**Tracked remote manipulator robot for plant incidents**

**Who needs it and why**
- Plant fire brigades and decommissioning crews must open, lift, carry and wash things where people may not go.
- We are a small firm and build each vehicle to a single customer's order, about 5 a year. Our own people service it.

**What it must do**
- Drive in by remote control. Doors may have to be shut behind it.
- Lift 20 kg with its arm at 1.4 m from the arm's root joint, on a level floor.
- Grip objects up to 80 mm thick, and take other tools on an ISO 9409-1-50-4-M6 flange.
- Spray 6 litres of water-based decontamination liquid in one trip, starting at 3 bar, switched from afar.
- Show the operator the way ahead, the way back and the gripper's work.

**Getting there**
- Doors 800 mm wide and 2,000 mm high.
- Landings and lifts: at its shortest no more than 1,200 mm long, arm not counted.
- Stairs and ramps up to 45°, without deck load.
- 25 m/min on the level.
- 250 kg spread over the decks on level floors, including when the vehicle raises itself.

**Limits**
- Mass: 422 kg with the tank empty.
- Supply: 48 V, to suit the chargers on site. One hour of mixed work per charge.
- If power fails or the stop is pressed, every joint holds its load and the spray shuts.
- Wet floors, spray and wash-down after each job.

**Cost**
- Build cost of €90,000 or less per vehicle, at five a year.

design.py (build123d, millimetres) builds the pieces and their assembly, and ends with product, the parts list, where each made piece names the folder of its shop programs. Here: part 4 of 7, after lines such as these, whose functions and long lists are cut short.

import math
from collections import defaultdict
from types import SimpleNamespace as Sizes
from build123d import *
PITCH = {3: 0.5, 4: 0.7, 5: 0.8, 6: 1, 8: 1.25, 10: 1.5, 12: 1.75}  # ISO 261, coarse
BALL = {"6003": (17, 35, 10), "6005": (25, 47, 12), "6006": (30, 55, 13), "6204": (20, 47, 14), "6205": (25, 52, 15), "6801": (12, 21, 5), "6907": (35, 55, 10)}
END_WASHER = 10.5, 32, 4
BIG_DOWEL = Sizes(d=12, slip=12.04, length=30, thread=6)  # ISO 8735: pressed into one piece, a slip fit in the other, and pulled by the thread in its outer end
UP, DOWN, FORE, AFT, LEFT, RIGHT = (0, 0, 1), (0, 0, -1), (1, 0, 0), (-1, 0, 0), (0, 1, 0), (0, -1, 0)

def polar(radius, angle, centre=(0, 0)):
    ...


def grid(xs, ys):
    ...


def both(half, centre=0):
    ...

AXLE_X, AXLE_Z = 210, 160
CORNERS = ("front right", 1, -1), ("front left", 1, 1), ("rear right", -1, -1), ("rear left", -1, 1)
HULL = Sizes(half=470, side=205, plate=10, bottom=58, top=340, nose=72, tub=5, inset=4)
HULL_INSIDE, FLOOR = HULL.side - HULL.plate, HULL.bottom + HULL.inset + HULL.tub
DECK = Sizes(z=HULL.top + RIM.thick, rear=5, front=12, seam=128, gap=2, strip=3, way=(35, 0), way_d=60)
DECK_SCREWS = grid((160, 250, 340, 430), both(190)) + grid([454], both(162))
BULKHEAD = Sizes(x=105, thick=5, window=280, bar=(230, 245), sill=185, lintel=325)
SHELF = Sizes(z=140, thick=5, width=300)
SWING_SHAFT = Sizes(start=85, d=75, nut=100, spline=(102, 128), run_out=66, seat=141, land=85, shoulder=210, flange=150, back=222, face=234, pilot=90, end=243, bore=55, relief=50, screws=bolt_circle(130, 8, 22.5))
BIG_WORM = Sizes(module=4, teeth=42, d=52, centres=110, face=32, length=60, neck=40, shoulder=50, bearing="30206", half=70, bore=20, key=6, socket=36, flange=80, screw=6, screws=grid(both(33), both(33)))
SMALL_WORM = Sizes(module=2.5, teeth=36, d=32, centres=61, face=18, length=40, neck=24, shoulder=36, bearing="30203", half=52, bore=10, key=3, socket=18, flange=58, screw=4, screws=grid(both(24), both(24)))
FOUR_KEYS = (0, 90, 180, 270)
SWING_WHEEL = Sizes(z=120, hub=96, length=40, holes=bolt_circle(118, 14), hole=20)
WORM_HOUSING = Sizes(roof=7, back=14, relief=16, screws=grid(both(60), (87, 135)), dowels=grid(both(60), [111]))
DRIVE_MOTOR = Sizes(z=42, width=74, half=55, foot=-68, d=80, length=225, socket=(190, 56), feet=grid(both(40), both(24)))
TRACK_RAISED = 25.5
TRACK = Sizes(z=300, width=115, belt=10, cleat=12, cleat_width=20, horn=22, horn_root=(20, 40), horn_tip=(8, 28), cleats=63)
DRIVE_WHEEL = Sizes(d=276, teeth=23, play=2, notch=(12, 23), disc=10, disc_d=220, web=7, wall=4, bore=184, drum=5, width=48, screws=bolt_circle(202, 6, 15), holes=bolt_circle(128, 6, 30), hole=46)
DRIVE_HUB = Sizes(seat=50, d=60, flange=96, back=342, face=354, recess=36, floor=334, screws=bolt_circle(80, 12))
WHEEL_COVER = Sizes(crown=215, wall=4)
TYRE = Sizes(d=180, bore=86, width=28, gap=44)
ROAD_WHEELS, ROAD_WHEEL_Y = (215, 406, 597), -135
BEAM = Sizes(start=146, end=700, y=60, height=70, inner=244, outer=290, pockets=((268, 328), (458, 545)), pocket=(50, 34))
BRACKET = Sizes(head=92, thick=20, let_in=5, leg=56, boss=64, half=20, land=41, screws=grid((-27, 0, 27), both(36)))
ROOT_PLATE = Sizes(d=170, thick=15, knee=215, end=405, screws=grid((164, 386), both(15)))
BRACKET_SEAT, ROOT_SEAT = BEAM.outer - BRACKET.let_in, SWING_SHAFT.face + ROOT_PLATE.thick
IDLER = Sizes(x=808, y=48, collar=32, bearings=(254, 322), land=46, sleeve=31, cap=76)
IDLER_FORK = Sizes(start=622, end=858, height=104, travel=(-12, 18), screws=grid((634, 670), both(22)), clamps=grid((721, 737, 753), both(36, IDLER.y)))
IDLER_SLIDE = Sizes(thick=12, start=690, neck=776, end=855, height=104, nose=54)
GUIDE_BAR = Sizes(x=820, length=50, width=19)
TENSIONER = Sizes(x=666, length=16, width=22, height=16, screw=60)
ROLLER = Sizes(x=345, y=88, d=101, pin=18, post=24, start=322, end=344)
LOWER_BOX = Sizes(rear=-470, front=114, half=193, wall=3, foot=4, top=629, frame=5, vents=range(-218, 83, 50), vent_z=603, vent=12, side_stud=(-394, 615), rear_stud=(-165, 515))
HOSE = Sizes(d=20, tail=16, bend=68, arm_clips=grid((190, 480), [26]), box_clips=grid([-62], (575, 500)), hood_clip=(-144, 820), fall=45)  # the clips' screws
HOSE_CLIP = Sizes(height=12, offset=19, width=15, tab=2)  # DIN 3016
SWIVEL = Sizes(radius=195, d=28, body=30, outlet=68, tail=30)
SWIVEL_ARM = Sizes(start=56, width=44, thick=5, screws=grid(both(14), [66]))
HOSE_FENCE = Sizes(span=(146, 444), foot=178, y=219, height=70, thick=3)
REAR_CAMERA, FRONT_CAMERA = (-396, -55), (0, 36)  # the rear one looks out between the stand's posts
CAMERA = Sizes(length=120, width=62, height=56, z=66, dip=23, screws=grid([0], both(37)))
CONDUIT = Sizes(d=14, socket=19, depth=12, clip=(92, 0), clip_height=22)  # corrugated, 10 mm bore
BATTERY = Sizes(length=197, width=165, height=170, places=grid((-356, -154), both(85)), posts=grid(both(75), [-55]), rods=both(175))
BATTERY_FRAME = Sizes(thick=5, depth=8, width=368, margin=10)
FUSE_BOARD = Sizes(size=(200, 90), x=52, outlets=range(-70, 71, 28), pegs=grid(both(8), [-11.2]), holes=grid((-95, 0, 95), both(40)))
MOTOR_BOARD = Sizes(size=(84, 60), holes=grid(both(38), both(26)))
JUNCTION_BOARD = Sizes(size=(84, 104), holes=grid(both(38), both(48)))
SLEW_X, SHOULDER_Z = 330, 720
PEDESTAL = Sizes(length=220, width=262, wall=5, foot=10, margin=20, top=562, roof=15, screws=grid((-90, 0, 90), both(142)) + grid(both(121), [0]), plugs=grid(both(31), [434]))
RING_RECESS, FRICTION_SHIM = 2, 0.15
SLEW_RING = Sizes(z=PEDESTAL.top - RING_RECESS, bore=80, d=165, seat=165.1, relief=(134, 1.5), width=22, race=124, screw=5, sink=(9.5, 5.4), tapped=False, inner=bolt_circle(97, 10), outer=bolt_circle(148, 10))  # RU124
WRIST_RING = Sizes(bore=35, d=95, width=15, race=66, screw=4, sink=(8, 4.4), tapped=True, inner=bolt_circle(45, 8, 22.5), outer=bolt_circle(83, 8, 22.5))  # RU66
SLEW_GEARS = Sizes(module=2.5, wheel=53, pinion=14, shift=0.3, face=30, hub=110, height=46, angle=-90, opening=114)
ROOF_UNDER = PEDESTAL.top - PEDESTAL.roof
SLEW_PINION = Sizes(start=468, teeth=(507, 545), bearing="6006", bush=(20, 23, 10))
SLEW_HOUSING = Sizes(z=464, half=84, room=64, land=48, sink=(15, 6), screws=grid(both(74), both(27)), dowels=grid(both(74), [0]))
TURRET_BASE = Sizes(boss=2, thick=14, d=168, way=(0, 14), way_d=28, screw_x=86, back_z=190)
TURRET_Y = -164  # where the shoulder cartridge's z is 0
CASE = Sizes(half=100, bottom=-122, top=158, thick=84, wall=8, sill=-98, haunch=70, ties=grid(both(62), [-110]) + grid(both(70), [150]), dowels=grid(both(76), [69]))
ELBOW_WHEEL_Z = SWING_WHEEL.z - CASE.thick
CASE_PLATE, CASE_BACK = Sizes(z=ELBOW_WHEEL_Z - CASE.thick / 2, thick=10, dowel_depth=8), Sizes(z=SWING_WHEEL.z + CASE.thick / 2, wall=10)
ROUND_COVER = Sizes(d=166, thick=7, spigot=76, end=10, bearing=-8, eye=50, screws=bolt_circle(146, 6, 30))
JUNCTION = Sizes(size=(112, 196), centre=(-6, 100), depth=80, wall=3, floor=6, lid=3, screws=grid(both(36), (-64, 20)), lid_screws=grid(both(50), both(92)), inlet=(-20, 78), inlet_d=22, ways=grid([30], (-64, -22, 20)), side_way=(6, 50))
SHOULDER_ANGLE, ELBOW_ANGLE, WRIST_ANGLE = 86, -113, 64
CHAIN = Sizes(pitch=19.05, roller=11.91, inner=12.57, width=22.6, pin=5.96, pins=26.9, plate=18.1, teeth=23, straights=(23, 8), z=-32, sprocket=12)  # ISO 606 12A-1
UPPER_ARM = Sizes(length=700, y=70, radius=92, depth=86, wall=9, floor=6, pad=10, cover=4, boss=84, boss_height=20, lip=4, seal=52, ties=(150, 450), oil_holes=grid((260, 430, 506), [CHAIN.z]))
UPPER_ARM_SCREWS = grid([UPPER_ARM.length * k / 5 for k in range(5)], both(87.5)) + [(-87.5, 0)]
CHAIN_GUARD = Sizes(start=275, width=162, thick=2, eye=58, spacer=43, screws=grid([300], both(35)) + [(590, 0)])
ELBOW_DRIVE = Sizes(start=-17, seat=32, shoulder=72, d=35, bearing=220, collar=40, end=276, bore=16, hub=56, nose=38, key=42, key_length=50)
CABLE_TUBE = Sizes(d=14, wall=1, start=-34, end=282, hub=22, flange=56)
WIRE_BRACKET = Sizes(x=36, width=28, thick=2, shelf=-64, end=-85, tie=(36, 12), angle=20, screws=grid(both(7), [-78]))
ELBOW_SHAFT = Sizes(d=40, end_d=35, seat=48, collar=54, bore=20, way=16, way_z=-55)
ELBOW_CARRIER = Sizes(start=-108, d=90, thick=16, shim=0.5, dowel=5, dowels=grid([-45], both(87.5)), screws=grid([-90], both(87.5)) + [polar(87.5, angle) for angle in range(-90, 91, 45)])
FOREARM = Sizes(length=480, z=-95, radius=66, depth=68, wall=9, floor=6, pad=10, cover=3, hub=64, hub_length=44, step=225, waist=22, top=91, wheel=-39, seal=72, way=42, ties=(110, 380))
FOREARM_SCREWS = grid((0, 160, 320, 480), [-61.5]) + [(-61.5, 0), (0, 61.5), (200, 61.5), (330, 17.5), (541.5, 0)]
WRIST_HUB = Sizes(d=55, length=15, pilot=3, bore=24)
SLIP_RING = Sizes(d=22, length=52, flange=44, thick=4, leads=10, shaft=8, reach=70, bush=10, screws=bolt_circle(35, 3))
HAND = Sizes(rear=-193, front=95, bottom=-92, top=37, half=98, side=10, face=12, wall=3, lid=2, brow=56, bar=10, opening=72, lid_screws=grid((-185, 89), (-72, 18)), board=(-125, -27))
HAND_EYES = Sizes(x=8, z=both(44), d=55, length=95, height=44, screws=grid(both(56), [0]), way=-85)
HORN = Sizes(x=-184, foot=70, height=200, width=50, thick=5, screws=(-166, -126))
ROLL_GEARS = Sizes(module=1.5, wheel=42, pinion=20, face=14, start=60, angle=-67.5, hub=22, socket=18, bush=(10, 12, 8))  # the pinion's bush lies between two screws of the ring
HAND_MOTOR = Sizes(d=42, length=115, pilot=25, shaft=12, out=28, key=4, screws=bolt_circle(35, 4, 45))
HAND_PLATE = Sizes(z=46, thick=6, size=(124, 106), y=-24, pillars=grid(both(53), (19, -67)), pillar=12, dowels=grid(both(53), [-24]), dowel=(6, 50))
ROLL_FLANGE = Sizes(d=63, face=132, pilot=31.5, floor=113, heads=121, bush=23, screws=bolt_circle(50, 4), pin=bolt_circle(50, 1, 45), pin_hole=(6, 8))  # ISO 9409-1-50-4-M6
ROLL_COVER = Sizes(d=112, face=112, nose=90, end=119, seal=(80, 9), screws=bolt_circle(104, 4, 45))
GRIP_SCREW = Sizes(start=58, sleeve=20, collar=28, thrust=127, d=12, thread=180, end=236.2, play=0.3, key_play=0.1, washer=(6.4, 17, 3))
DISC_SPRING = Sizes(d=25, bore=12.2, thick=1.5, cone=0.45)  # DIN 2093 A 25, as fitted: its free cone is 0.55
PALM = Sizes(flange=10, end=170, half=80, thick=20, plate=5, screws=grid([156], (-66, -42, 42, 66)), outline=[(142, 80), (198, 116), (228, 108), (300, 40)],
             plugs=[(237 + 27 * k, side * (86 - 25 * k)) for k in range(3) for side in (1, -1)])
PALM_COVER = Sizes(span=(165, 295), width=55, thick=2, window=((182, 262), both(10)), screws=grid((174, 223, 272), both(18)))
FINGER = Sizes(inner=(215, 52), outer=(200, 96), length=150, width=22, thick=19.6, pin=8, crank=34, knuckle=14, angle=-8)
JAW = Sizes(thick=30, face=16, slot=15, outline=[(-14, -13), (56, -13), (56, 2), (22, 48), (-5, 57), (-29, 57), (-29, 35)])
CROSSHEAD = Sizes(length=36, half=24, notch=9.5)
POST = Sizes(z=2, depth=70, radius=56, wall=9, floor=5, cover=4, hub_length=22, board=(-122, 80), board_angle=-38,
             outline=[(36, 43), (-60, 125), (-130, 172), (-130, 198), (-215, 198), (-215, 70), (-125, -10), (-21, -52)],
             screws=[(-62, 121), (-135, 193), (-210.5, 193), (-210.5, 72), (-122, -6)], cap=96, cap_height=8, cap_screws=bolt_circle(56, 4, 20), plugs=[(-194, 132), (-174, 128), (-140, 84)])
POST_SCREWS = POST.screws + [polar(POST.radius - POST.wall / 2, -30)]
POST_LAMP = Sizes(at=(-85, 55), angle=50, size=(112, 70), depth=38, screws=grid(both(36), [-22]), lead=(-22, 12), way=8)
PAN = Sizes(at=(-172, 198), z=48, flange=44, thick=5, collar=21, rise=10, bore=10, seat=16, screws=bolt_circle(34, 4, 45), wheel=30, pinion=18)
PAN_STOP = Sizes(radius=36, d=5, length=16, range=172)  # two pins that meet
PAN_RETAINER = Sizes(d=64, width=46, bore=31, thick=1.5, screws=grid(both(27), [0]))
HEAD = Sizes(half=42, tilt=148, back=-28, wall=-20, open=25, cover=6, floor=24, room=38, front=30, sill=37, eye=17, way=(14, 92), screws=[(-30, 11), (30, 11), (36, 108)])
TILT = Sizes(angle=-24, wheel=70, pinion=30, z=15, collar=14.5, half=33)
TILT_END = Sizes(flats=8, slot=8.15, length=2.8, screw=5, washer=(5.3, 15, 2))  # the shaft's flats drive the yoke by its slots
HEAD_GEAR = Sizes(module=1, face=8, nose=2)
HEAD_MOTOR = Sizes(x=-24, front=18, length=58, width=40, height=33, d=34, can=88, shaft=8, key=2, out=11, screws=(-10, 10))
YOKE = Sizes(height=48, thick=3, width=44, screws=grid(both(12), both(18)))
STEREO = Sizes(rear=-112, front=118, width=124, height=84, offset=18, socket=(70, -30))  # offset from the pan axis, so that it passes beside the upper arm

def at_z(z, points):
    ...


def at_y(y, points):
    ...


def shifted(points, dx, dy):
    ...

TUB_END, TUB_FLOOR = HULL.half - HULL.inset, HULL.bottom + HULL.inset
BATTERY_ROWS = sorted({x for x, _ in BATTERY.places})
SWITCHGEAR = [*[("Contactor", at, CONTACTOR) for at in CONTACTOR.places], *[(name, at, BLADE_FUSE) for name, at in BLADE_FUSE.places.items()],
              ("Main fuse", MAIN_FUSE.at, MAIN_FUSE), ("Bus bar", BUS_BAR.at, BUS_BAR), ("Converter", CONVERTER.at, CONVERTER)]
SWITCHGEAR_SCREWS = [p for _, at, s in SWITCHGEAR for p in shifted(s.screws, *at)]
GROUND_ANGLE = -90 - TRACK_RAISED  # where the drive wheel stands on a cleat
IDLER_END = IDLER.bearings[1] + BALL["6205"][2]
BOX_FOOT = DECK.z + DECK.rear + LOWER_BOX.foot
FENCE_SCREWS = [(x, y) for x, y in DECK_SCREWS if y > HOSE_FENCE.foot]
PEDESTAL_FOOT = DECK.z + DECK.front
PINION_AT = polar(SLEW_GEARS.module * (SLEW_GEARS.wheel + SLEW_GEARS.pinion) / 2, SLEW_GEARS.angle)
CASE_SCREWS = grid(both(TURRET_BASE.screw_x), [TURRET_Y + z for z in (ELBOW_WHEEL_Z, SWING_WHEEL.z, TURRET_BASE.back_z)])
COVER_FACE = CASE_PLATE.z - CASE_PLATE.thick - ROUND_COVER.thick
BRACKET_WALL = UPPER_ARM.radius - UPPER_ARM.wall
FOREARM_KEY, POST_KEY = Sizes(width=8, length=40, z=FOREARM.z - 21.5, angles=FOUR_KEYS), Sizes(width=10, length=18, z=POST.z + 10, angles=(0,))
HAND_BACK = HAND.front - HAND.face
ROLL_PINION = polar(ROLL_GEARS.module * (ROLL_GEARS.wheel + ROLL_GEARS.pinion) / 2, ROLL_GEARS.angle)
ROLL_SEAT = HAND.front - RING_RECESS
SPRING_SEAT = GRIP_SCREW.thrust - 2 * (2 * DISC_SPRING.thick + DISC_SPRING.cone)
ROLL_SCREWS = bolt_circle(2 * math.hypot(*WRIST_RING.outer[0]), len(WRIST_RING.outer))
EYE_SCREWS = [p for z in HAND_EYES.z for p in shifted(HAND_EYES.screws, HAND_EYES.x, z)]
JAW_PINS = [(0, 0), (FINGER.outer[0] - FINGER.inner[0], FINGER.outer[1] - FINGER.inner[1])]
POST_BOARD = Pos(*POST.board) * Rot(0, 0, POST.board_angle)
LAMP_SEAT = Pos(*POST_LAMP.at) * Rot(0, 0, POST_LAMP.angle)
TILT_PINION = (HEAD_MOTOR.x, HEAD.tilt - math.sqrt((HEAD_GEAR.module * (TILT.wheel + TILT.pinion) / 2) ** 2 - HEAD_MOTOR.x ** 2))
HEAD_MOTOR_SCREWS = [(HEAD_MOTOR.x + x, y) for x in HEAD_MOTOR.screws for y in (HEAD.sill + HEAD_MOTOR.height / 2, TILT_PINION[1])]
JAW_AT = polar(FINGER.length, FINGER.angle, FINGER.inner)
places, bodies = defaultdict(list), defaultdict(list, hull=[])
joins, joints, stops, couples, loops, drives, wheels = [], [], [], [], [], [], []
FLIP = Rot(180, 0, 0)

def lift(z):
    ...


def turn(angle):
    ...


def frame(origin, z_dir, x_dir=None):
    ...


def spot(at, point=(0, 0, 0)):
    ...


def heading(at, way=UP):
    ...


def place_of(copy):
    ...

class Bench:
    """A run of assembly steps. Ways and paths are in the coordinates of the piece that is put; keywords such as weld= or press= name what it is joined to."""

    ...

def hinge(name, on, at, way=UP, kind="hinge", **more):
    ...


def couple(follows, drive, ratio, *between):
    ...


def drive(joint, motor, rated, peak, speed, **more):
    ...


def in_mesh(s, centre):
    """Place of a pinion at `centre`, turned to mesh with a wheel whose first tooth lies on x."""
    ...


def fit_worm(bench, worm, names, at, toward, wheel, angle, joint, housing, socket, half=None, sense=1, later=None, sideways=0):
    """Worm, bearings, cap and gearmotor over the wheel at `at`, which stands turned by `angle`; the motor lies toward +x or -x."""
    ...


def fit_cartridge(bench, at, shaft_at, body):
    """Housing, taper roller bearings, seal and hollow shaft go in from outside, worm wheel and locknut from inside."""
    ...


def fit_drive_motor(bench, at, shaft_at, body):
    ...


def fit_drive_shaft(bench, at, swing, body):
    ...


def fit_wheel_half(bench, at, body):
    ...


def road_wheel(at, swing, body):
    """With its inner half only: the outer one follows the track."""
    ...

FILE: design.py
def fit_tensioner(unit, on, flat):
    seat, at = SWING_SHAFT.face, on(IDLER.x, IDLER.y)
    guide = Bench(unit.body)
    fork = guide.put("Idler fork", flat((seat + BEAM.inner) / 2))
    for y in both((IDLER_SLIDE.nose + GUIDE_BAR.width) / 2 + 0.3, IDLER.y):
        guide.put("Guide bar", on(GUIDE_BAR.x, y, seat), DOWN, weld=fork)
    pusher = on(0, BEAM.y, seat - TENSIONER.height / 2) * Rot(0, 90, 0)
    guide.put("Tension block", pusher * lift(TENSIONER.x), FORE, weld=fork)
    unit.group(guide, at, DOWN)
    unit.several("Cap screw M8x25", on(0, BEAM.y), at_z(seat, IDLER_FORK.screws), DOWN)
    holder = Bench(unit.body)
    slide = holder.put("Idler slide", on(0, IDLER.y, seat))
    holder.put("Idler axle", at, weld=slide)
    unit.group(holder, at, DOWN, 120)
    unit.several("Cap screw M8x20", on(0, IDLER.y), at_z(seat - IDLER_SLIDE.thick, shifted(IDLER_FORK.clamps, 0, -IDLER.y)), DOWN)
    jack = Bench(unit.body)
    jack.put("Tension screw", pusher * lift(IDLER_SLIDE.start - TENSIONER.screw) * FLIP)
    jack.put("Nut M8", pusher * lift(TENSIONER.x - TENSIONER.length / 2) * FLIP * turn(30), DOWN, 50)
    unit.group(jack, pusher, DOWN, 45)


def fit_track(unit, at, track_at, body):
    """The endless track is hooked over the idler, and the two go on from the side, before any outer wheel half."""
    drum, belt = Bench(body), Bench(unit.body)
    hub = drum.put("Idler hub", at)
    drum.bearing("Bearing 6205", at * lift(IDLER.bearings[0]), DOWN, unit.body, hub)
    drum.put("Idler sleeve", at * lift(IDLER.bearings[0] + BALL["6205"][2]), UP, 90, body=unit.body)
    drum.bearing("Bearing 6205", at * lift(IDLER.bearings[1]), UP, unit.body, hub)
    tyres = [drum.put("Tyre", at * lift(z), way, glue=hub) for z, way in zip(both((TYRE.gap + TYRE.width) / 2, TRACK.z), (DOWN, UP))]
    track = belt.put("Track", track_at, overmould=belt.put("Cord ply", track_at))
    belt.group(drum, at, path=[(-70, -25, 0), (0, 0, 120)])
    unit.group(belt, at, UP, 130)
    unit.put("Washer M10", at * lift(IDLER_END))
    unit.several("Cap screw M10x20", at, [(0, 0, IDLER_END + END_WASHER[2])])
    unit.put("Idler cap", at * lift(TRACK.z + TYRE.gap / 2 + TYRE.width), body=body, press=hub)
    return track, tyres[0]


def fit_corner(bench, name, end, side):
    """One of the four track units with both its drives; end is 1 at the front, side is 1 on the left."""
    swing, run, hand = f"{name} swing", f"{name} drive", -end * side
    axle = frame((end * AXLE_X, 0, AXLE_Z), (0, side, 0), (-side, 0, 0))
    angle = 90 - hand * (90 - TRACK_RAISED)

    def on(x, y, z=0, spin=0):
        return axle * turn(angle) * Pos(x, hand * y, z) * turn(hand * spin)

    def flat(z):
        return on(0, 0, z) * Rot(90 - 90 * hand, 0, 0)

    wheel = fit_cartridge(bench, axle, on(0, 0), swing)
    stage, live = Bench("hull"), on(0, 0, 0, GROUND_ANGLE)
    drive_motor = fit_drive_motor(bench, frame(spot(axle, (0, 0, DRIVE_MOTOR.z)), (0, -end, 0), (end, 0, 0)), live * lift(DRIVE_MOTOR.z), run)
    housing = stage.put("Worm housing", axle)
    swing_motor = fit_worm(stage, BIG_WORM, ("Worm", "Swing gearmotor"), axle * lift(SWING_WHEEL.z), hand, wheel, angle, swing, housing, DOWN, sense=hand)
    bench.group(stage, axle, path=[(0, 22, 0), (-12 * hand, 0, -25), (0, 200, 0)])
    bench.dowels("Big dowel", axle, at_z(HULL.side, WORM_HOUSING.dowels), BIG_DOWEL.length, housing)  # they set the centres and take the worm's thrust
    bench.several("Cap screw M8x25", axle, at_z(HULL.side, WORM_HOUSING.screws))
    fit_drive_shaft(bench, live, swing, run)
    swing_ties[name] = bench.tie_mount(axle * frame((hand * (BIG_WORM.half - 10), BIG_WORM.centres, SWING_WHEEL.z - BIG_WORM.flange / 2), DOWN, FORE), housing, 8)

    unit, stations = Bench(swing), {f"{name} wheel {k}": on(x, ROAD_WHEEL_Y, TRACK.z, 90) for k, x in enumerate(ROAD_WHEELS, 1)}
    unit.put("Track beam", on(0, BEAM.y))
    unit.put("Root plate", flat(ROOT_SEAT - ROOT_PLATE.thick / 2), (0, 0, -hand))
    unit.several("Cap screw M10x35", on(0, BEAM.y), at_z(SWING_SHAFT.face, ROOT_PLATE.screws), DOWN)
    fit_tensioner(unit, on, flat)
    for x, (body, at) in zip(ROAD_WHEELS, stations.items()):
        seat = on(x, BEAM.y, BRACKET_SEAT + BRACKET.thick, 90)
        unit.group(road_wheel(at, swing, body), at, UP, 120)
        unit.several("Button screw M6x30", seat, at_z(0, BRACKET.screws))
        unit.several("Cap screw M8x35", seat, [(0, 0, 0)])
    bench.body = swing
    bench.group(unit, axle)
    bench.several("Cap screw M10x25", on(0, 0), at_z(ROOT_SEAT, SWING_SHAFT.screws))

    def fit_rim(onto, at):
        rim = onto.put("Drive rim", at, UP, 70)
        onto.several("Cap screw M6x16", at, at_z(DRIVE_WHEEL.disc / 2 + DRIVE_WHEEL.web, DRIVE_WHEEL.screws))
        return rim

    sprocket = Bench(run)
    hub = sprocket.put("Drive hub", live)
    sprocket.put("Tooth disc", live * lift(TRACK.z), DOWN, 60, weld=hub)
    inner_rim = fit_rim(sprocket, live * lift(TRACK.z) * FLIP)
    bench.group(sprocket, live, UP, 120)
    bench.put("Washer M10", live * lift(DRIVE_HUB.floor), body=run)
    bench.several("Cap screw M10x20", live, [(0, 0, DRIVE_HUB.floor + END_WASHER[2])], body=run)
    track, tyre = fit_track(bench, on(IDLER.x, IDLER.y), flat(TRACK.z), f"{name} idler")
    idle = {f"{name} idler": tyre} | {body: fit_wheel_half(bench, at, body) for body, at in stations.items()}
    at = on(ROLLER.x, ROLLER.y)
    bench.put("Roller pin", at)
    idle[f"{name} roller"] = bench.put("Return roller", at, body=f"{name} roller")
    bench.put("Washer M8", at * lift(ROLLER.end + 0.2))
    bench.several("Cap screw M8x70", at, [(0, 0, ROLLER.end + 2.2)])
    bench.body = run
    rim = fit_rim(bench, live * lift(TRACK.z))
    bench.put("Wheel cover", live * lift(DRIVE_HUB.face))
    bench.several("Button screw M5x16", live, at_z(DRIVE_HUB.face + WHEEL_COVER.wall, DRIVE_HUB.screws))
    bench.body = "hull"

    # One unit swings through all of its range; the controller lets only one unit of a side go lower than 80 degrees under level, since two would meet
    hinge(swing, "hull", axle * lift(HULL.side), (0, 0, hand), range=[-90 - TRACK_RAISED, 90 - TRACK_RAISED])
    hinge(run, swing, axle * lift(TRACK.z), (0, 0, side))
    for k, (body, tyre) in enumerate(idle.items()):
        hinge(body, swing, place_of(tyre), heading(place_of(tyre).inverse(), LEFT))
        couples.append({"follows": body, "drive": run, "between": [tyre, rim if k else inner_rim], "belt": track})
    wheels.append([run, rim])  # the rim rolls on the track's inside, and only the track meets the floor
    drive(swing, swing_motor, 1100, 1500, 4.3)  # 75 N m at the gearhead x 42, at 36%; standing up with the full deck load takes 1050 on the last road wheels, and 1137 as it passes to the idlers
    drive(run, drive_motor, 200, 280, 200, **{"with": swing})  # 2.4 N m x 90, at 93%: 30 m/min; on a slope of 45 degrees each rear track takes 190
    return {swing: swing_motor[0], run: drive_motor[0]}


# Hull and track units
line, shell = Bench("hull"), Bench("hull")
WORLD, SIDE_VIEW, END_VIEW = Location(), Location(Plane.XZ), Location(Plane.YZ)
tub = shell.put("Hull tub", SIDE_VIEW)
hull_sides = [shell.put(name, SIDE_VIEW * lift(z), way, weld=tub) for name, z, way in (("Hull side", HULL_INSIDE, UP), ("Hatch side", -HULL.side, DOWN))]
bulkheads = [shell.put("Bulkhead", END_VIEW * lift(x), LEFT, 300, weld=[tub, *hull_sides]) for x in (-BULKHEAD.x - BULKHEAD.thick, BULKHEAD.x)]
shell.put("Board shelf", lift(SHELF.z), UP, 250, weld=bulkheads)
for angle, bulkhead in zip((180, 0), bulkheads):
    shell.put("Cable rail", lift(BULKHEAD.bar[1]) * turn(angle), path=[(0, 0, 3), (-20, 0, 0), (0, 0, 120)], weld=bulkhead)
shell.put("Hull rim", lift(HULL.top), weld=[tub, *hull_sides])
line.group(shell, WORLD)
line.put("Drain plug", lift(TUB_FLOOR) * FLIP, UP, 15)
motors, swing_ties = {}, {}
for corner in CORNERS:
    motors |= fit_corner(line, *corner)
fuse_boards = [line.board("Fuse board", Pos(end * FUSE_BOARD.x, 0, SHELF.z + SHELF.thick) * turn(-90 * end), FUSE_BOARD, [(0, 0, 40), (0, -25, 0), (0, 0, 200)]) for end in (1, -1)]
front_deck = line.put("Front deck", lift(DECK.z))
line.put("Deck seal", Pos(DECK.seam + DECK.gap, 0, DECK.z), AFT, glue=front_deck)
line.several("Cap screw M8x20", WORLD, at_z(PEDESTAL_FOOT, [p for p in DECK_SCREWS if p not in FENCE_SCREWS]))
line.put("Hose fence", lift(PEDESTAL_FOOT) * END_VIEW, LEFT)
line.several("Cap screw M8x25", WORLD, at_z(PEDESTAL_FOOT + HOSE_FENCE.thick, FENCE_SCREWS))

# The arm's frames
SLEW = Pos(SLEW_X, 0, 0)
TURRET = frame((SLEW_X, TURRET_Y, SHOULDER_Z), LEFT, AFT)
SHOULDER = frame((SLEW_X, UPPER_ARM.y, SHOULDER_Z), RIGHT, FORE) * turn(SHOULDER_ANGLE)
ELBOW_SEAT = SHOULDER * Pos(UPPER_ARM.length, 0)
ELBOW = ELBOW_SEAT * turn(ELBOW_ANGLE)
WRIST_SEAT = ELBOW * Pos(FOREARM.length, 0, FOREARM.z)
WRIST = WRIST_SEAT * turn(WRIST_ANGLE)
HAND_AT = WRIST * lift(WRIST_HUB.length - FOREARM.pad + HAND.half)
ROLL = HAND_AT * Rot(0, 90, 0)
POST_AT = ELBOW * lift(POST.z)
PAN_AT = POST_AT * frame((*PAN.at, PAN.z), LEFT, FORE)
HEAD_AT = POST_AT * Pos(PAN.at[0], PAN.at[1] + PAN.rise, PAN.z)
TILT_SEAT = HEAD_AT * Pos(0, HEAD.tilt)
TILT_AT = TILT_SEAT * turn(TILT.angle)
JUNCTION_AT = TURRET * frame((CASE.half, *JUNCTION.centre), FORE, LEFT)

# Turret, with the upper arm on its shaft
arm, overhanging, shaft_at = Bench("slew"), Bench("slew"), TURRET * turn(180 - SHOULDER_ANGLE)
case_back = arm.put("Case back", TURRET)
turret_tie = arm.tie_mount(TURRET * frame((0, CASE.sill - 4, HULL.side - CASE_BACK.wall), DOWN, LEFT), case_back, 9)
shoulder_wheel = fit_cartridge(arm, TURRET, shaft_at, "shoulder")
upper_arm = arm.put("Upper arm", SHOULDER, DOWN, body="shoulder")
arm.several("Button screw M10x20", SHOULDER, at_z(-UPPER_ARM.pad, SWING_SHAFT.screws), DOWN, body="shoulder")
arm.several("Button screw M6x8", SHOULDER, at_y(UPPER_ARM.radius, UPPER_ARM.oil_holes), LEFT, body="shoulder")
quill = Bench("elbow input")
elbow_drive = quill.put("Elbow drive shaft", shaft_at)
lower_sprocket = quill.put("Sprocket", SHOULDER * lift(CHAIN.z) * turn(180), UP, 300, weld=elbow_drive)
for k in (1, 0):
    joins.append([quill.bearing("Bearing 6907", shaft_at * lift(ELBOW_DRIVE.bearing + k * BALL["6907"][2]), DOWN, "elbow input", "Swing shaft-5", "shoulder", 250), elbow_drive, "press"])
for angle in FOUR_KEYS:
    quill.key(8, ELBOW_DRIVE.key_length, shaft_at * turn(angle), ELBOW_DRIVE.seat, ELBOW_DRIVE.key, elbow_drive)
arm.group(quill, TURRET, UP, 350)
arm.dowels("Big dowel", TURRET * lift(CASE_BACK.z) * Rot(0, 180, 0), at_z(BIG_DOWEL.length / 2, CASE.dowels), BIG_DOWEL.length, case_back)
cases = [arm.put("Gear case", TURRET * lift(SWING_WHEEL.z), DOWN, 200)]
arm.dowels("Big dowel", TURRET * lift(CASE_BACK.z - CASE.thick) * Rot(0, 180, 0), at_z(BIG_DOWEL.length / 2, CASE.dowels), BIG_DOWEL.length, cases[0])
elbow_wheel = arm.put("Elbow worm wheel", shaft_at, DOWN, 100, body="elbow input")
arm.put("Wheel spacer", shaft_at * lift(ROUND_COVER.bearing + BALL["6006"][2]), DOWN, body="elbow input")
cases.append(arm.put("Gear case", TURRET * lift(ELBOW_WHEEL_Z), DOWN, 120))
arm.dowels("Big dowel", TURRET * lift(CASE_PLATE.z) * Rot(0, 180, 0), at_z(CASE_PLATE.dowel_depth - 1, CASE.dowels), BIG_DOWEL.length, cases[1])
case_plate = arm.put("Case plate", TURRET * lift(CASE_PLATE.z), DOWN)
conduit_clip = arm.put("Conduit clip", TURRET * Pos(*CONDUIT.clip, CASE_PLATE.z - CASE_PLATE.thick) * FLIP, UP, 15)
arm.several("Cap screw M8x200", TURRET, at_z(CASE_PLATE.z - CASE_PLATE.thick, CASE.ties), DOWN)
lid = Bench("slew")
round_cover = lid.put("Round cover", TURRET)
joins.append([lid.bearing("Bearing 6006", TURRET * lift(ROUND_COVER.bearing), UP, "elbow input", round_cover), elbow_drive, "press"])
lid.put("Circlip 55", TURRET * lift(ROUND_COVER.bearing + BALL["6006"][2]), snap=round_cover)
arm.group(lid, TURRET, DOWN)
arm.several("Button screw M5x16", TURRET, at_z(COVER_FACE, ROUND_COVER.screws), DOWN)
arm.put("Locknut KM6", TURRET * lift(ROUND_COVER.bearing) * FLIP, body="elbow input")
guide = Bench("slew")
tube_holder = guide.put("Tube holder", TURRET, press=round_cover)
cable_tube = guide.put("Cable tube", TURRET, UP, 30, glue=tube_holder)
conduit_elbow = guide.put("Conduit elbow", TURRET * lift(CABLE_TUBE.start) * FLIP, UP, 15, press=cable_tube)
arm.group(guide, TURRET, DOWN, 330)
arm.put("Tube bush", TURRET * lift(CABLE_TUBE.end), UP, 15, press=cable_tube)
for joint, z, wheel, case in (("shoulder", SWING_WHEEL.z, shoulder_wheel, cases[0]), ("elbow input", ELBOW_WHEEL_Z, elbow_wheel, cases[1])):
    motors[joint] = fit_worm(arm, BIG_WORM, ("Worm", "Arm gearmotor"), TURRET * lift(z), 1, wheel, 180 - SHOULDER_ANGLE, joint, case, RIGHT, CASE.half, -1, overhanging)[0]
arm.put("Junction box", JUNCTION_AT)
arm.several("Button screw M5x12", JUNCTION_AT, at_z(JUNCTION.floor, JUNCTION.screws))
side_gland = arm.gland(JUNCTION_AT * frame(at_y(-JUNCTION.size[1] / 2, [JUNCTION.side_way])[0], RIGHT, DOWN), JUNCTION.wall, "Conduit gland")
junction_board = arm.board("Junction board", JUNCTION_AT * lift(JUNCTION.floor), JUNCTION_BOARD)

# Slewing ring and pedestal, from below
ring_at, pinion_at, mesh = SLEW * lift(SLEW_RING.z), SLEW * Pos(*PINION_AT), SLEW * in_mesh(SLEW_GEARS, PINION_AT)
base_at, gear_at = ring_at * lift(SLEW_RING.width), ring_at * lift(-SLEW_GEARS.height)
SWIVEL_SEAT = base_at * lift(TURRET_BASE.boss + TURRET_BASE.thick)
SWIVEL_AT, foot = SWIVEL_SEAT * Pos(0, SWIVEL.radius), Bench("slew")
foot.put("Turret base", base_at)
foot.put("Swivel arm", SWIVEL_SEAT)
foot.several("Button screw M6x16", SWIVEL_SEAT, at_z(SWIVEL_ARM.thick, SWIVEL_ARM.screws))
arm.group(foot, base_at, DOWN)
arm.several("Cap screw M8x30", base_at, at_z(TURRET_BASE.boss, CASE_SCREWS), DOWN)
arm.put("Slew shim", base_at, DOWN)
pedestal, slew_drive = Bench("hull"), Bench("hull")
pedestal_parts = [pedestal.put("Pedestal foot", SLEW * lift(PEDESTAL_FOOT))]
for angle in (0, 180):
    pedestal_parts.append(pedestal.put("Pedestal wall", SLEW * lift(PEDESTAL_FOOT + PEDESTAL.foot) * turn(angle), UP, 200, weld=pedestal_parts))
roof = pedestal.put("Pedestal roof", SLEW * lift(PEDESTAL.top), weld=pedestal_parts[1:])
pedestal.put("Slew bush", pinion_at * lift(ROOF_UNDER), DOWN, 200, press=roof)
pedestal.dowels("Big dowel", pinion_at, at_z(PEDESTAL.top, SLEW_HOUSING.dowels), BIG_DOWEL.length, roof)
pedestal.bearing("Slewing ring", ring_at, UP, "slew")
pedestal.several("Cap screw M5x30", base_at, at_z(-SLEW_RING.sink[1], SLEW_RING.outer))
arm.group(pedestal, SLEW, DOWN, 60)
arm.put("Slew shim", ring_at * lift(-FRICTION_SHIM), DOWN, 220)
slew_gear = arm.put("Slew gear", gear_at, DOWN, 220)
arm.several("Cap screw M5x80", gear_at, at_z(0, SLEW_RING.inner), DOWN)
arm.body = "hull"
slew_housing = slew_drive.put("Slew housing", pinion_at)
ring = slew_drive.bearing(f"Bearing {SLEW_PINION.bearing}", pinion_at * lift(SLEW_PINION.teeth[0]) * FLIP, DOWN, "slew pinion", slew_housing, travel=60)
slew_pinion = slew_drive.put("Slew pinion", mesh, UP, 90, body="slew pinion", press=ring)
slew_motor = slew_drive.motor("Slew gearmotor", pinion_at * lift(SLEW_HOUSING.z) * turn(180), mesh * lift(SLEW_HOUSING.z), "slew pinion", DOWN, 50)
slew_drive.several("Cap screw M6x20", pinion_at, at_z(SLEW_HOUSING.z - 8, BIG_WORM.screws), DOWN)
arm.group(slew_drive, SLEW, DOWN, 220)
arm.several("Cap screw M8x90", pinion_at, at_z(SLEW_HOUSING.z + SLEW_HOUSING.sink[1], SLEW_HOUSING.screws), DOWN)
for angle in (0, 180):
    arm.several("Button screw M6x8", SLEW * turn(angle), at_y(-PEDESTAL.width / 2, PEDESTAL.plugs), RIGHT)
arm_set = line.group(arm, SLEW, UP, 100)
line.several("Cap screw M8x20", SLEW, at_z(PEDESTAL_FOOT + PEDESTAL.foot, PEDESTAL.screws))
hinge("slew", "hull", base_at, range=[-170, 170])
hinge("slew pinion", "hull", gear_at * Pos(*PINION_AT))
couple("slew pinion", "slew", -SLEW_GEARS.wheel / SLEW_GEARS.pinion, slew_pinion, slew_gear)
hinge("shoulder", "slew", SHOULDER, range=[-20 - SHOULDER_ANGLE, 160 - SHOULDER_ANGLE])
hinge("elbow input", "slew", SHOULDER)
drive("slew", slew_motor, 430, 600, 12)
drive("shoulder", [motors["shoulder"], "Arm gearmotor shaft-1"], 710, 1100, 6.7)  # 48 N m at the gearhead x 42, at 36%

# Elbow, chain and camera post
line.body = "shoulder"
near_cone = line.bearing("Bearing 32008", ELBOW_SEAT * lift(-UPPER_ARM.lip) * FLIP, UP, "elbow", upper_arm, travel=100)
pivot = Bench("elbow")
elbow_shaft = pivot.put("Elbow shaft", ELBOW)
upper_sprocket = pivot.put("Sprocket", ELBOW_SEAT * lift(CHAIN.z), UP, 80, weld=elbow_shaft)
line.group(pivot, ELBOW, DOWN, 130)  # a sleeve backs the cone through the seal's empty bore
line.put("Seal 40x52", ELBOW_SEAT * FLIP, DOWN, press=upper_arm)
chain = line.put("Chain", SHOULDER * lift(CHAIN.z), how={"in_place": "wound"})
guard_at = SHOULDER * lift(-UPPER_ARM.floor - CHAIN_GUARD.spacer)
for point in CHAIN_GUARD.screws:
    line.put("Guard spacer", guard_at * Pos(*point), DOWN, 90)
line.put("Chain guard", guard_at, DOWN, 120)
line.several("Cap screw M6x50", guard_at, at_z(-CHAIN_GUARD.thick, CHAIN_GUARD.screws), DOWN)
upper_arm_ties = [line.tie_mount(SHOULDER * frame((x, UPPER_ARM.radius - UPPER_ARM.wall, -60), RIGHT, FORE), upper_arm) for x in UPPER_ARM.ties]
wire_bracket = line.put("Wire bracket", SHOULDER * Pos(WIRE_BRACKET.x, 0) * END_VIEW, RIGHT)
line.several("Button screw M4x10", SHOULDER, at_y(BRACKET_WALL - WIRE_BRACKET.thick, shifted(WIRE_BRACKET.screws, WIRE_BRACKET.x, 0)), RIGHT)
shoulder_tie = line.tie_mount(SHOULDER * Pos(*WIRE_BRACKET.tie, WIRE_BRACKET.shelf - WIRE_BRACKET.thick) * turn(WIRE_BRACKET.angle) * FLIP, wire_bracket)
line.body = "elbow"
line.key(POST_KEY.width, POST_KEY.length, ELBOW, ELBOW_SHAFT.end_d, POST_KEY.z, elbow_shaft)
camera_post = line.put("Camera post", POST_AT)
line.put("Locknut KM7", POST_AT * lift(POST.hub_length))
head_board = line.board("Motor board", POST_AT * POST_BOARD * lift(POST.floor), MOTOR_BOARD)
post_tie = line.tie_mount(POST_AT * frame((POST.outline[4][0] + POST.wall, 105, PAN.z), FORE, LEFT), camera_post, 5)
line.body, cover_at, carrier_at, lid = "shoulder", SHOULDER * lift(-UPPER_ARM.depth), ELBOW_SEAT * lift(-UPPER_ARM.depth), Bench("shoulder")
joins.extend([dowel, upper_arm, "press"] for dowel in line.several("Dowel", carrier_at, at_z(12 - UPPER_ARM.cover, ELBOW_CARRIER.dowels), DOWN, 20))
carrier = lid.put("Elbow carrier", carrier_at)
lid.put("Bearing shim", carrier_at)  # chosen to take the play out of the pair
far_cone = lid.bearing("Bearing 32008", carrier_at * lift(ELBOW_CARRIER.shim), UP, "elbow", carrier)
joins.extend([cone, elbow_shaft, "press"] for cone in (near_cone, far_cone))
line.group(lid, SHOULDER, DOWN, 90)  # the same sleeve drives this cone on
line.put("Seal 40x52", carrier_at * lift(-UPPER_ARM.cover), DOWN, 70, press=carrier)
line.several("Button screw M4x12", carrier_at, at_z(-UPPER_ARM.cover, ELBOW_CARRIER.screws), DOWN)
line.put("Upper arm cover", cover_at, DOWN)
line.several("Button screw M4x12", cover_at, at_z(-UPPER_ARM.cover, UPPER_ARM_SCREWS), DOWN)
arm_clips = [line.put("Hose clip", cover_at * Pos(*point, -UPPER_ARM.cover) * Rot(0, 180, 0)) for point in HOSE.arm_clips]
line.several("Button screw M5x10", cover_at, at_z(-UPPER_ARM.cover - HOSE_CLIP.tab, HOSE.arm_clips), DOWN)
line.step([line.copy("Hose swivel", SWIVEL_AT, "slew"), line.copy("Swivel elbow", SWIVEL_AT, "swivel")], SWIVEL_AT, DOWN, 50)
line.put("Panel nut", SWIVEL_AT * lift(SWIVEL_ARM.thick), UP, 45, body="slew")
hinge("swivel", "slew", SWIVEL_AT * lift(-SWIVEL.body))
line.body = "elbow"
# Looking ahead, the head passes beside the upper arm at every angle: past 20 degrees up the controller holds the pan at 0, and tilts the camera clear of the turret
hinge("elbow", "shoulder", ELBOW, range=[-130 - ELBOW_ANGLE, 130 - ELBOW_ANGLE])
couples.append({"follows": "elbow input", "drive": "elbow", "between": [lower_sprocket, upper_sprocket], "belt": chain})
drive("elbow", [motors["elbow input"], "Arm gearmotor shaft-2"], 330, 450, 6.7, **{"with": "shoulder"})  # as the shoulder, its current limited for the chain

# Forearm and wrist
FOREARM_AT = ELBOW * lift(FOREARM.z)
for angle in FOREARM_KEY.angles:
    line.key(FOREARM_KEY.width, FOREARM_KEY.length, ELBOW * turn(angle), ELBOW_SHAFT.end_d, FOREARM_KEY.z, elbow_shaft)
forearm = line.put("Forearm", FOREARM_AT, DOWN, 60)
line.put("Locknut KM7", FOREARM_AT * lift(-FOREARM.hub_length) * FLIP)
forearm_ties = [line.tie_mount(FOREARM_AT * frame((x, FOREARM.wall - FOREARM.radius, -55), LEFT, FORE), forearm) for x in FOREARM.ties]
ring_at, ring_screws = WRIST_SEAT * lift(-FOREARM.pad) * FLIP, at_z(WRIST_RING.width - WRIST_RING.sink[1], WRIST_RING.outer)
line.bearing("Wrist ring", ring_at, UP, "wrist", travel=70)
places["Wrist ring inner ring"][-1] *= turn(-WRIST_ANGLE)
line.several("Cap screw M4x20", ring_at, ring_screws)
line.put("Seal 55x72", WRIST_SEAT * lift(-1) * FLIP, DOWN, press=forearm)

# Hand
hand = Bench("wrist")
hand_shell = hand.put("Hand shell", HAND_AT)
hand_side = hand.put("Hand side", HAND_AT * lift(-HAND.half), DOWN, weld=hand_shell)
hand_floor = hand.put("Hand floor", HAND_AT * frame((0, HAND.bottom, 0), LEFT, FORE), DOWN, weld=[hand_shell, hand_side])
hand_face = hand.put("Hand face", ROLL * lift(HAND_BACK), weld=[hand_shell, hand_side, hand_floor])
hand.put("Hand lid bar", HAND_AT * lift(HAND.half), weld=hand_shell)
hand_glands = [hand.gland(HAND_AT * frame((HAND_EYES.way, HAND.top, z), LEFT), HAND.wall) for z in HAND_EYES.z]
hand_tie = hand.tie_mount(HAND_AT * Pos(-48, 0, HAND.side - HAND.half), hand_side)
hand.put("Roll bush", ROLL * Pos(*ROLL_PINION, HAND_BACK), UP, 30, press=hand_face)
hand.bearing("Wrist ring", ROLL * lift(ROLL_SEAT), UP, "hand roll")
places["Wrist ring outer ring"][-1] *= turn(180 / len(ROLL_SCREWS))
hand.several("Cap screw M4x20", places["Wrist ring outer ring"][-1], ring_screws)
hand.body = "hand roll"
roll_gear = hand.put("Roll gear", ROLL * lift(ROLL_GEARS.start), path=[(0, 0, -30), (-150, 0, 0)])
roll_flange = hand.put("Roll flange", ROLL)
hand.several("Cap screw M4x40", ROLL, at_z(ROLL_GEARS.start, WRIST_RING.inner), DOWN)
hand.several("Cap screw M4x20", ROLL, at_z(ROLL_FLANGE.heads, WRIST_RING.inner))
hand.put("Flanged bush", ROLL * lift(ROLL_FLANGE.floor), press=roll_flange)
hand.body, pack, pack_at = "wrist", Bench("wrist"), ROLL * lift(HAND_PLATE.z)
for name, z in zip(("Hand lamp", "Hand camera"), HAND_EYES.z):
    hand.put(name, HAND_AT * frame((HAND_EYES.x, HAND.top, z), LEFT, FORE))
hand.put("Hose guard", HAND_AT * lift(HAND_EYES.z[1]), UP, 120)
for points, foot, aside in ((EYE_SCREWS, 4, -35), (grid(HORN.screws, [HAND_EYES.z[1]]), HORN.thick, 10)):
    hand.several("Button screw M4x16", HAND_AT, at_y(HAND.top + foot, points), LEFT)
    hand.several("Lock nut M4", HAND_AT, at_y(HAND.top - HAND.wall, points), RIGHT, path=[(0, -10, 0), (aside, 0, 0), (0, 0, 200)])
for name, z in (("Friction shim", WRIST_HUB.length - FRICTION_SHIM), ("Wrist hub", 0), ("Friction shim", 0)):  # with the shims the eight screws carry 360 N m
    hand.put(name, WRIST * lift(z - FOREARM.pad), DOWN)
rotor_bush = hand.put("Rotor bush", WRIST * lift(-FOREARM.pad), DOWN, press="Wrist hub-1")
line.group(hand, WRIST, UP, 30)
line.body = "wrist"
line.several("Cap screw M4x30", HAND_AT, at_z(HAND.side - HAND.half, WRIST_RING.inner))
motor_plate = pack.put("Hand motor plate", pack_at)
grip_motor = pack.motor("Grip gearmotor", pack_at, pack_at, "grip screw", DOWN)
roll_motor = pack.motor("Roll gearmotor", pack_at * Pos(*ROLL_PINION), pack_at * in_mesh(ROLL_GEARS, ROLL_PINION), "roll pinion", DOWN)
pack.several("Button screw M4x12", pack_at, at_z(HAND_PLATE.thick, HAND_MOTOR.screws + shifted(HAND_MOTOR.screws, *ROLL_PINION)))
roll_pinion = pack.put("Roll pinion", ROLL * lift(ROLL_GEARS.start) * in_mesh(ROLL_GEARS, ROLL_PINION), body="roll pinion", glue=roll_motor[1])
past_motors = {(x, y): [(0, 0, -47), (0, math.copysign(8, y), 0), (-200, 0, 0)] for x, y in HAND_PLATE.pillars}
for point, path in past_motors.items():
    line.several("Hand pillar", ROLL, at_z(HAND_BACK, [point]), DOWN, path=path)
line.group(pack, ROLL, path=[(0, 0, -35), (-200, 0, 0)])
line.dowels("Long dowel", ROLL, at_z(HAND.front, HAND_PLATE.dowels), HAND_PLATE.dowel[1], hand_face, motor_plate)
roll_cover = line.put("Roll cover", ROLL)
line.several("Cap screw M4x25", ROLL, at_z(ROLL_COVER.face, ROLL_COVER.screws))
line.put("Seal 63x80", ROLL * lift(ROLL_COVER.end - ROLL_COVER.seal[1]), press=roll_cover)
for point, path in past_motors.items():
    line.several("Cap screw M5x45", pack_at, at_z(0, [point]), DOWN, path=path)
hand_board = line.board("Motor board", HAND_AT * Pos(*HAND.board, HAND.side - HAND.half), MOTOR_BOARD)
line.put("Friction shim", WRIST * lift(-FOREARM.pad - WRIST_RING.width - FRICTION_SHIM), DOWN, 60)
wrist_wheel = line.put("Wrist worm wheel", WRIST * lift(FOREARM.wheel), DOWN, 60)
line.several("Cap screw M4x30", WRIST, at_z(FOREARM.wheel - SMALL_WORM.face / 2, WRIST_RING.inner), DOWN)
line.body = "elbow"
wrist_motor = fit_worm(line, SMALL_WORM, ("Wrist worm", "Wrist gearmotor"), WRIST_SEAT * lift(FOREARM.wheel), -1, wrist_wheel, WRIST_ANGLE, "wrist", forearm, RIGHT, sideways=-150)
wrist_gland = line.put("Small gland", FOREARM_AT * frame((FOREARM.step, FOREARM.way, FOREARM.wheel), FORE, LEFT), path=[(0, 0, 10), (60, 0, 0)])
SLIP_RING_AT = WRIST_SEAT * lift(-FOREARM.depth)
rotor, stator = line.step([line.copy("Slip ring rotor", WRIST * lift(-FOREARM.depth), "wrist"), line.copy("Slip ring", SLIP_RING_AT)], SLIP_RING_AT, DOWN, 80, press=rotor_bush)
line.put("Forearm cover", FOREARM_AT * lift(-FOREARM.depth), DOWN)
line.several("Button screw M4x10", FOREARM_AT, at_z(-FOREARM.depth - FOREARM.cover, FOREARM_SCREWS), DOWN)
line.several("Button screw M4x8", SLIP_RING_AT, at_z(-FOREARM.cover, SLIP_RING.screws), DOWN)
line.body = "wrist"
line.put("Hand lid", HAND_AT * lift(HAND.half))
line.several("Button screw M4x10", HAND_AT, at_z(HAND.half + HAND.lid, HAND.lid_screws))
hinge("wrist", "elbow", WRIST, range=[-100 - WRIST_ANGLE, 100 - WRIST_ANGLE])
hinge("hand roll", "wrist", ROLL * lift(HAND.front))
hinge("roll pinion", "wrist", pack_at * Pos(*ROLL_PINION))
couple("roll pinion", "hand roll", -ROLL_GEARS.wheel / ROLL_GEARS.pinion, roll_pinion, roll_gear)
drive("wrist", wrist_motor, 145, 220, 10)  # 11.5 N m at the gearhead x 36, at 36%
drive("hand roll", roll_motor, 30, 45, 48)  # 15 N m at the gearhead x 42 / 20, at 95%

# Gripper
line.body = "hand roll"
grip_screw = line.put("Grip screw", ROLL, UP, 80, body="grip screw")

for k in range(4):  # two nested pairs, face to face: a roll of 20 degrees against the screw changes the grip by a tenth
    z = SPRING_SEAT + k * DISC_SPRING.thick
    line.put("Disc spring", ROLL * (lift(z) if k < 2 else lift(z + DISC_SPRING.thick + 2 * DISC_SPRING.cone) * FLIP), UP if k < 2 else DOWN, 130, body="grip screw")
line.put("Thrust bearing", ROLL * lift(GRIP_SCREW.thrust), UP, 130)
line.put("Palm", ROLL, UP, 130)
line.several("Cap screw M6x20", ROLL, at_z(ROLL_FLANGE.face + PALM.flange, ROLL_FLANGE.screws))
knuckle = polar(FINGER.crank, FINGER.angle - 90, FINGER.inner)
crosshead = line.put("Crosshead", HAND_AT * Pos(knuckle[0], 0), FORE, 60, body="grip")
stop_washer = line.put("Stop washer", ROLL * lift(GRIP_SCREW.end), body="grip screw")
line.several("Cap screw M6x16", ROLL, [(0, 0, GRIP_SCREW.end + GRIP_SCREW.washer[2])], body="grip screw")
fingers = {"upper": HAND_AT, "lower": HAND_AT * FLIP}
line.put("Palm plate", fingers["lower"] * lift(PALM.thick / 2), path=[(0, 0, 3), (120, 0, 0)])
line.several("Button screw M5x12", fingers["lower"], at_z(JAW.thick / 2, PALM.screws))
for name, at in fingers.items():
    for piece, pivot_at in (("Crank link", FINGER.inner), ("Guide link", FINGER.outer)):
        line.put(piece, at * Pos(*pivot_at) * turn(FINGER.angle), UP if name == "upper" else DOWN, body=f"{name} {piece.lower()}")
        hinge(f"{name} {piece.lower()}", "hand roll", at * Pos(*pivot_at))
line.put("Palm plate", HAND_AT * lift(PALM.thick / 2), path=[(0, 0, 3), (120, 0, 0)])
line.several("Button screw M5x12", HAND_AT, at_z(JAW.thick / 2, PALM.screws))
for at in fingers.values():
    line.put("Palm cover", at * lift(JAW.thick / 2))
    line.several("Button screw M4x6", at, at_z(JAW.thick / 2 + PALM_COVER.thick, PALM_COVER.screws))
    line.several("Button screw M4x5", at, at_z(JAW.thick / 2, PALM.plugs))
for (name, at), side in zip(fingers.items(), (1, -1)):
    jaw = line.put("Jaw", at * Pos(*JAW_AT), FORE, 60, body=f"{name} jaw")
    line.put("Jaw pad", at * Pos(*JAW_AT) * frame((0, -JAW.face, 0), LEFT, FORE), path=[(0, 0, -5), (60, 0, 0)], body=f"{name} jaw", glue=jaw)
    for body, pins in (("hand roll", [FINGER.inner, FINGER.outer]), (f"{name} jaw", shifted(JAW_PINS, *JAW_AT))):
        line.several("Shoulder screw", HAND_AT, [(x, side * y, JAW.thick / 2) for x, y in pins], UP, 45, body)
        line.several("Lock nut M6", HAND_AT, [(x, side * y, -JAW.thick / 2) for x, y in pins], DOWN, 15, body)
    hinge(f"{name} jaw", f"{name} crank link", at * Pos(*JAW_AT))
    loops.append({"between": [f"{name} guide link", f"{name} jaw"], "at": spot(at * Pos(*JAW_AT) * Pos(*JAW_PINS[1])), "axis": heading(at)})
    loops.append({"between": ["grip", f"{name} crank link"], "type": "slot", "at": spot(at * Pos(*knuckle)), "axis": heading(at), "along": heading(at, LEFT)})
shut, wide = round((JAW.face - JAW_AT[1]) * FINGER.crank / FINGER.length, 2) + 0.01, round(GRIP_SCREW.end - knuckle[0] - CROSSHEAD.length / 2, 2)
hinge("grip", "hand roll", ROLL * lift(knuckle[0]), kind="slide", range=[shut, wide])
stops.append({"joint": "grip", "at": wide, "between": [crosshead, stop_washer]})
hinge("grip screw", "hand roll", ROLL * lift(ROLL_FLANGE.floor))
couple("grip screw", "grip", -360 / PITCH[GRIP_SCREW.d], grip_screw, crosshead)
drive("grip", grip_motor, 5300, 7000, 1.1, brake=False, **{"with": "hand roll"})  # 600 N at each jaw; the screw locks itself

# Camera head
line.body = "elbow"
pan_spindle = line.put("Pan spindle", PAN_AT)
line.several("Button screw M4x12", PAN_AT, at_z(PAN.thick, PAN.screws))
head = Bench("pan")
head_housing = head.put("Head housing", HEAD_AT)
pins = [bench.put("Stop pin", PAN_AT * Pos(side * PAN_STOP.radius, 0, z - PAN_STOP.length / 2), (0, 0, -side), 15, press=seat) for bench, side, z, seat in ((head, 1, PAN.rise, head_housing), (line, -1, 0, camera_post))]
for k in (1, 0):
    joins.append([head.bearing("Bearing 6003", PAN_AT * lift(PAN.rise + k * BALL["6003"][2]), DOWN, "elbow", head_housing), pan_spindle, "press"])
head.put("Pan retainer", PAN_AT * lift(PAN.rise - PAN_RETAINER.thick), DOWN, 15)
head.several("Button screw M4x10", PAN_AT, at_z(PAN.rise - PAN_RETAINER.thick, PAN_RETAINER.screws), DOWN)
tilt_rings = [head.bearing("Bearing 6801", TILT_SEAT * lift(HEAD.wall - BALL["6801"][2]), UP, "tilt", head_housing, travel=60)]
head_gland = head.put("Elbow gland", HEAD_AT * frame((*HEAD.way, HEAD.back), DOWN, (-1, 1, 0)))
head_tie = head.tie_mount(HEAD_AT * frame((HEAD.front, 80, 0), AFT, LEFT), head_housing, 5)
line.group(head, PAN_AT, UP, 50)
pan_gear_at = PAN_AT * lift(PAN.rise + HEAD.floor + HEAD_GEAR.nose)
pan_gear = line.put("Pan gear", pan_gear_at, path=[(0, 0, 20), (0, -60, 0)], press=pan_spindle)
line.body, head_motors = "pan", {}
for name, s, case_at, mesh, path in (("pan", PAN, HEAD_AT * frame((HEAD_MOTOR.x, HEAD.sill, 0), RIGHT, FORE), pan_gear_at * in_mesh(PAN, (HEAD_MOTOR.x, 0)), [(0, 12, 0), (0, 0, 60)]),
                                     ("tilt", TILT, HEAD_AT * Pos(*TILT_PINION, HEAD.wall + HEAD_MOTOR.height), TILT_SEAT * lift(TILT.z) * in_mesh(TILT, (HEAD_MOTOR.x, TILT_PINION[1] - HEAD.tilt)), [(0, 0, 60)])):
    pack = Bench("pan")
    head_motors[name] = pack.motor("Head gearmotor", case_at, frame(spot(case_at), heading(case_at), heading(mesh, FORE)), f"{name} pinion")
    pack.put(f"{name.title()} pinion", mesh, DOWN if name == "pan" else UP, body=f"{name} pinion", glue=head_motors[name][1])
    head_set = line.group(pack, HEAD_AT, path=path)
    hinge(f"{name} pinion", "pan", mesh)
line.several("Button screw M4x16", HEAD_AT, at_z(HEAD.back, HEAD_MOTOR_SCREWS), DOWN)
pivot, lid, eye = Bench("tilt"), Bench("pan"), Bench("tilt")
tilt_shaft = pivot.put("Tilt shaft", TILT_AT)
tilt_gear = pivot.put("Tilt gear", TILT_SEAT * lift(TILT.z + HEAD_GEAR.face) * FLIP, DOWN, press=tilt_shaft)
line.group(pivot, HEAD_AT, UP, 70)
head_cover = lid.put("Head cover", HEAD_AT * lift(HEAD.open))
tilt_rings.append(lid.bearing("Bearing 6801", TILT_SEAT * lift(HEAD.open), DOWN, "tilt", head_cover))
joins.extend([ring, tilt_shaft, "press"] for ring in tilt_rings)
line.group(lid, HEAD_AT)
line.several("Button screw M4x12", HEAD_AT, at_z(HEAD.open + HEAD.cover, HEAD.screws))
line.put("Head seal", HEAD_AT * frame((-HEAD.half, 0, 0), AFT, UP), UP, 120, glue=head_housing)
STEREO_AT = TILT_AT * Pos(0, YOKE.height + YOKE.thick, STEREO.offset)
eye.put("Stereo camera", STEREO_AT)
eye.put("Camera yoke", TILT_AT * Rot(0, 90, 0), RIGHT)
eye.several("Button screw M4x10", TILT_AT, at_y(YOKE.height, YOKE.screws), RIGHT)
line.group(eye, TILT_AT, LEFT, 80)
for side in (TILT_AT, TILT_AT * FLIP):
    line.put("Washer M5", side * lift(TILT.half + YOKE.thick), UP, 10, body="tilt")
    line.several("Button screw M5x12", side, [(0, 0, TILT.half + YOKE.thick + TILT_END.washer[2])], body="tilt")
line.body = "elbow"
lid, cover_at = Bench("elbow"), POST_AT * lift(POST.depth)
lid.put("Post cover", cover_at)
post_lamp = lid.put("Post lamp", cover_at * LAMP_SEAT * lift(POST.cover))
lid.several("Button screw M4x10", cover_at * LAMP_SEAT, at_z(0, POST_LAMP.screws), DOWN)
line.group(lid, cover_at)
line.several("Button screw M4x10", POST_AT, at_z(POST.depth + POST.cover, POST_SCREWS))
line.several("Button screw M6x8", POST_AT, at_z(POST.depth + POST.cover, POST.plugs))
line.put("Elbow cap", POST_AT * lift(POST.depth + POST.cover))
line.several("Button screw M4x12", POST_AT, at_z(POST.depth + POST.cover + POST.cap_height, POST.cap_screws))
hinge("pan", "elbow", PAN_AT, range=list(both(PAN_STOP.range)))
stops.extend({"joint": "pan", "at": angle, "between": pins} for angle in both(PAN_STOP.range))
hinge("tilt", "pan", TILT_AT, range=[-60, 60])
couple("pan pinion", "pan", PAN.wheel / PAN.pinion, "Pan pinion-1", pan_gear)
couple("tilt pinion", "tilt", -TILT.wheel / TILT.pinion, "Tilt pinion-1", tilt_gear)
drive("pan", head_motors["pan"], 5.5, 8, 36, brake=False)  # 3.5 N m x 30 / 18; the worm locks itself
drive("tilt", head_motors["tilt"], 7.5, 11, 25, brake=False)  # 3.5 N m x 70 / 30

# Junction box and forward camera
line.body = "slew"
FRONT_CAMERA_AT = TURRET * frame((FRONT_CAMERA[0], CASE.top, FRONT_CAMERA[1]), LEFT, AFT)
line.put("Driving camera", FRONT_CAMERA_AT)
line.several("Button screw M5x10", FRONT_CAMERA_AT, at_z(4, CAMERA.screws))
lid = Bench("slew")
lid.put("Junction lid", JUNCTION_AT * lift(JUNCTION.depth))
lid_glands = [lid.gland(JUNCTION_AT * Pos(*way, JUNCTION.depth + JUNCTION.lid), JUNCTION.lid, name) for name, way in zip(("Cable gland", "Small gland", "Cable gland"), JUNCTION.ways)]
junction_set = line.group(lid, JUNCTION_AT, UP, 20)
line.several("Button screw M4x10", JUNCTION_AT, at_z(JUNCTION.depth + JUNCTION.lid, JUNCTION.lid_screws))

# Rear deck, batteries and switchgear
line.body, deck, ON_DECK = "hull", Bench("hull"), lift(DECK.z + DECK.rear)
rear_deck = deck.put("Rear deck", lift(DECK.z))
deck.put("Battery frame", ON_DECK, weld=rear_deck)
deck.put("Deck collar", ON_DECK * Pos(*DECK.way), weld=rear_deck)
line.group(deck, WORLD, path=[(-2, 0, 0), (0, 0, 100)])
for x, y in BATTERY.places:
    line.put("Battery", ON_DECK * Pos(x, y) * turn(180 * (y > 0)), UP, 200)
line.several("Battery rod", ON_DECK, at_z(186, grid(BATTERY_ROWS, BATTERY.rods)), UP, 20)
straps = line.several("Battery strap", ON_DECK, at_z(BATTERY.height, grid(BATTERY_ROWS, [0])), UP, 30)
strap_ties = {name: [line.tie_mount(ON_DECK * Pos(x, y, BATTERY.height + BATTERY_FRAME.thick), strap, bundle) for x, strap in list(zip(BATTERY_ROWS, straps))[rows]]
              for name, y, bundle, rows in (("stop", -85, 4, slice(1)), ("isolator", -35, 14.4, slice(2)), ("bus", 20, 7.5, slice(1, 2)), ("charge", 85, 6, slice(2)))}
line.several("Lock nut M6", ON_DECK, at_z(BATTERY.height + BATTERY_FRAME.thick, grid(BATTERY_ROWS, BATTERY.rods)), UP, 20)
for name, at, _ in SWITCHGEAR:
    line.put(name, ON_DECK * Pos(*at))
line.several("Button screw M4x10", ON_DECK, at_z(4, SWITCHGEAR_SCREWS))

# Boxes
box = Bench("hull")
box_parts = [box.put("Box foot", ON_DECK)]
for name in ("Box front wall", "Box rear wall"):
    box_parts.append(box.put(name, lift(BOX_FOOT), UP, 300, weld=box_parts))
box.put("Box frame", lift(LOWER_BOX.top), weld=box_parts[1:])
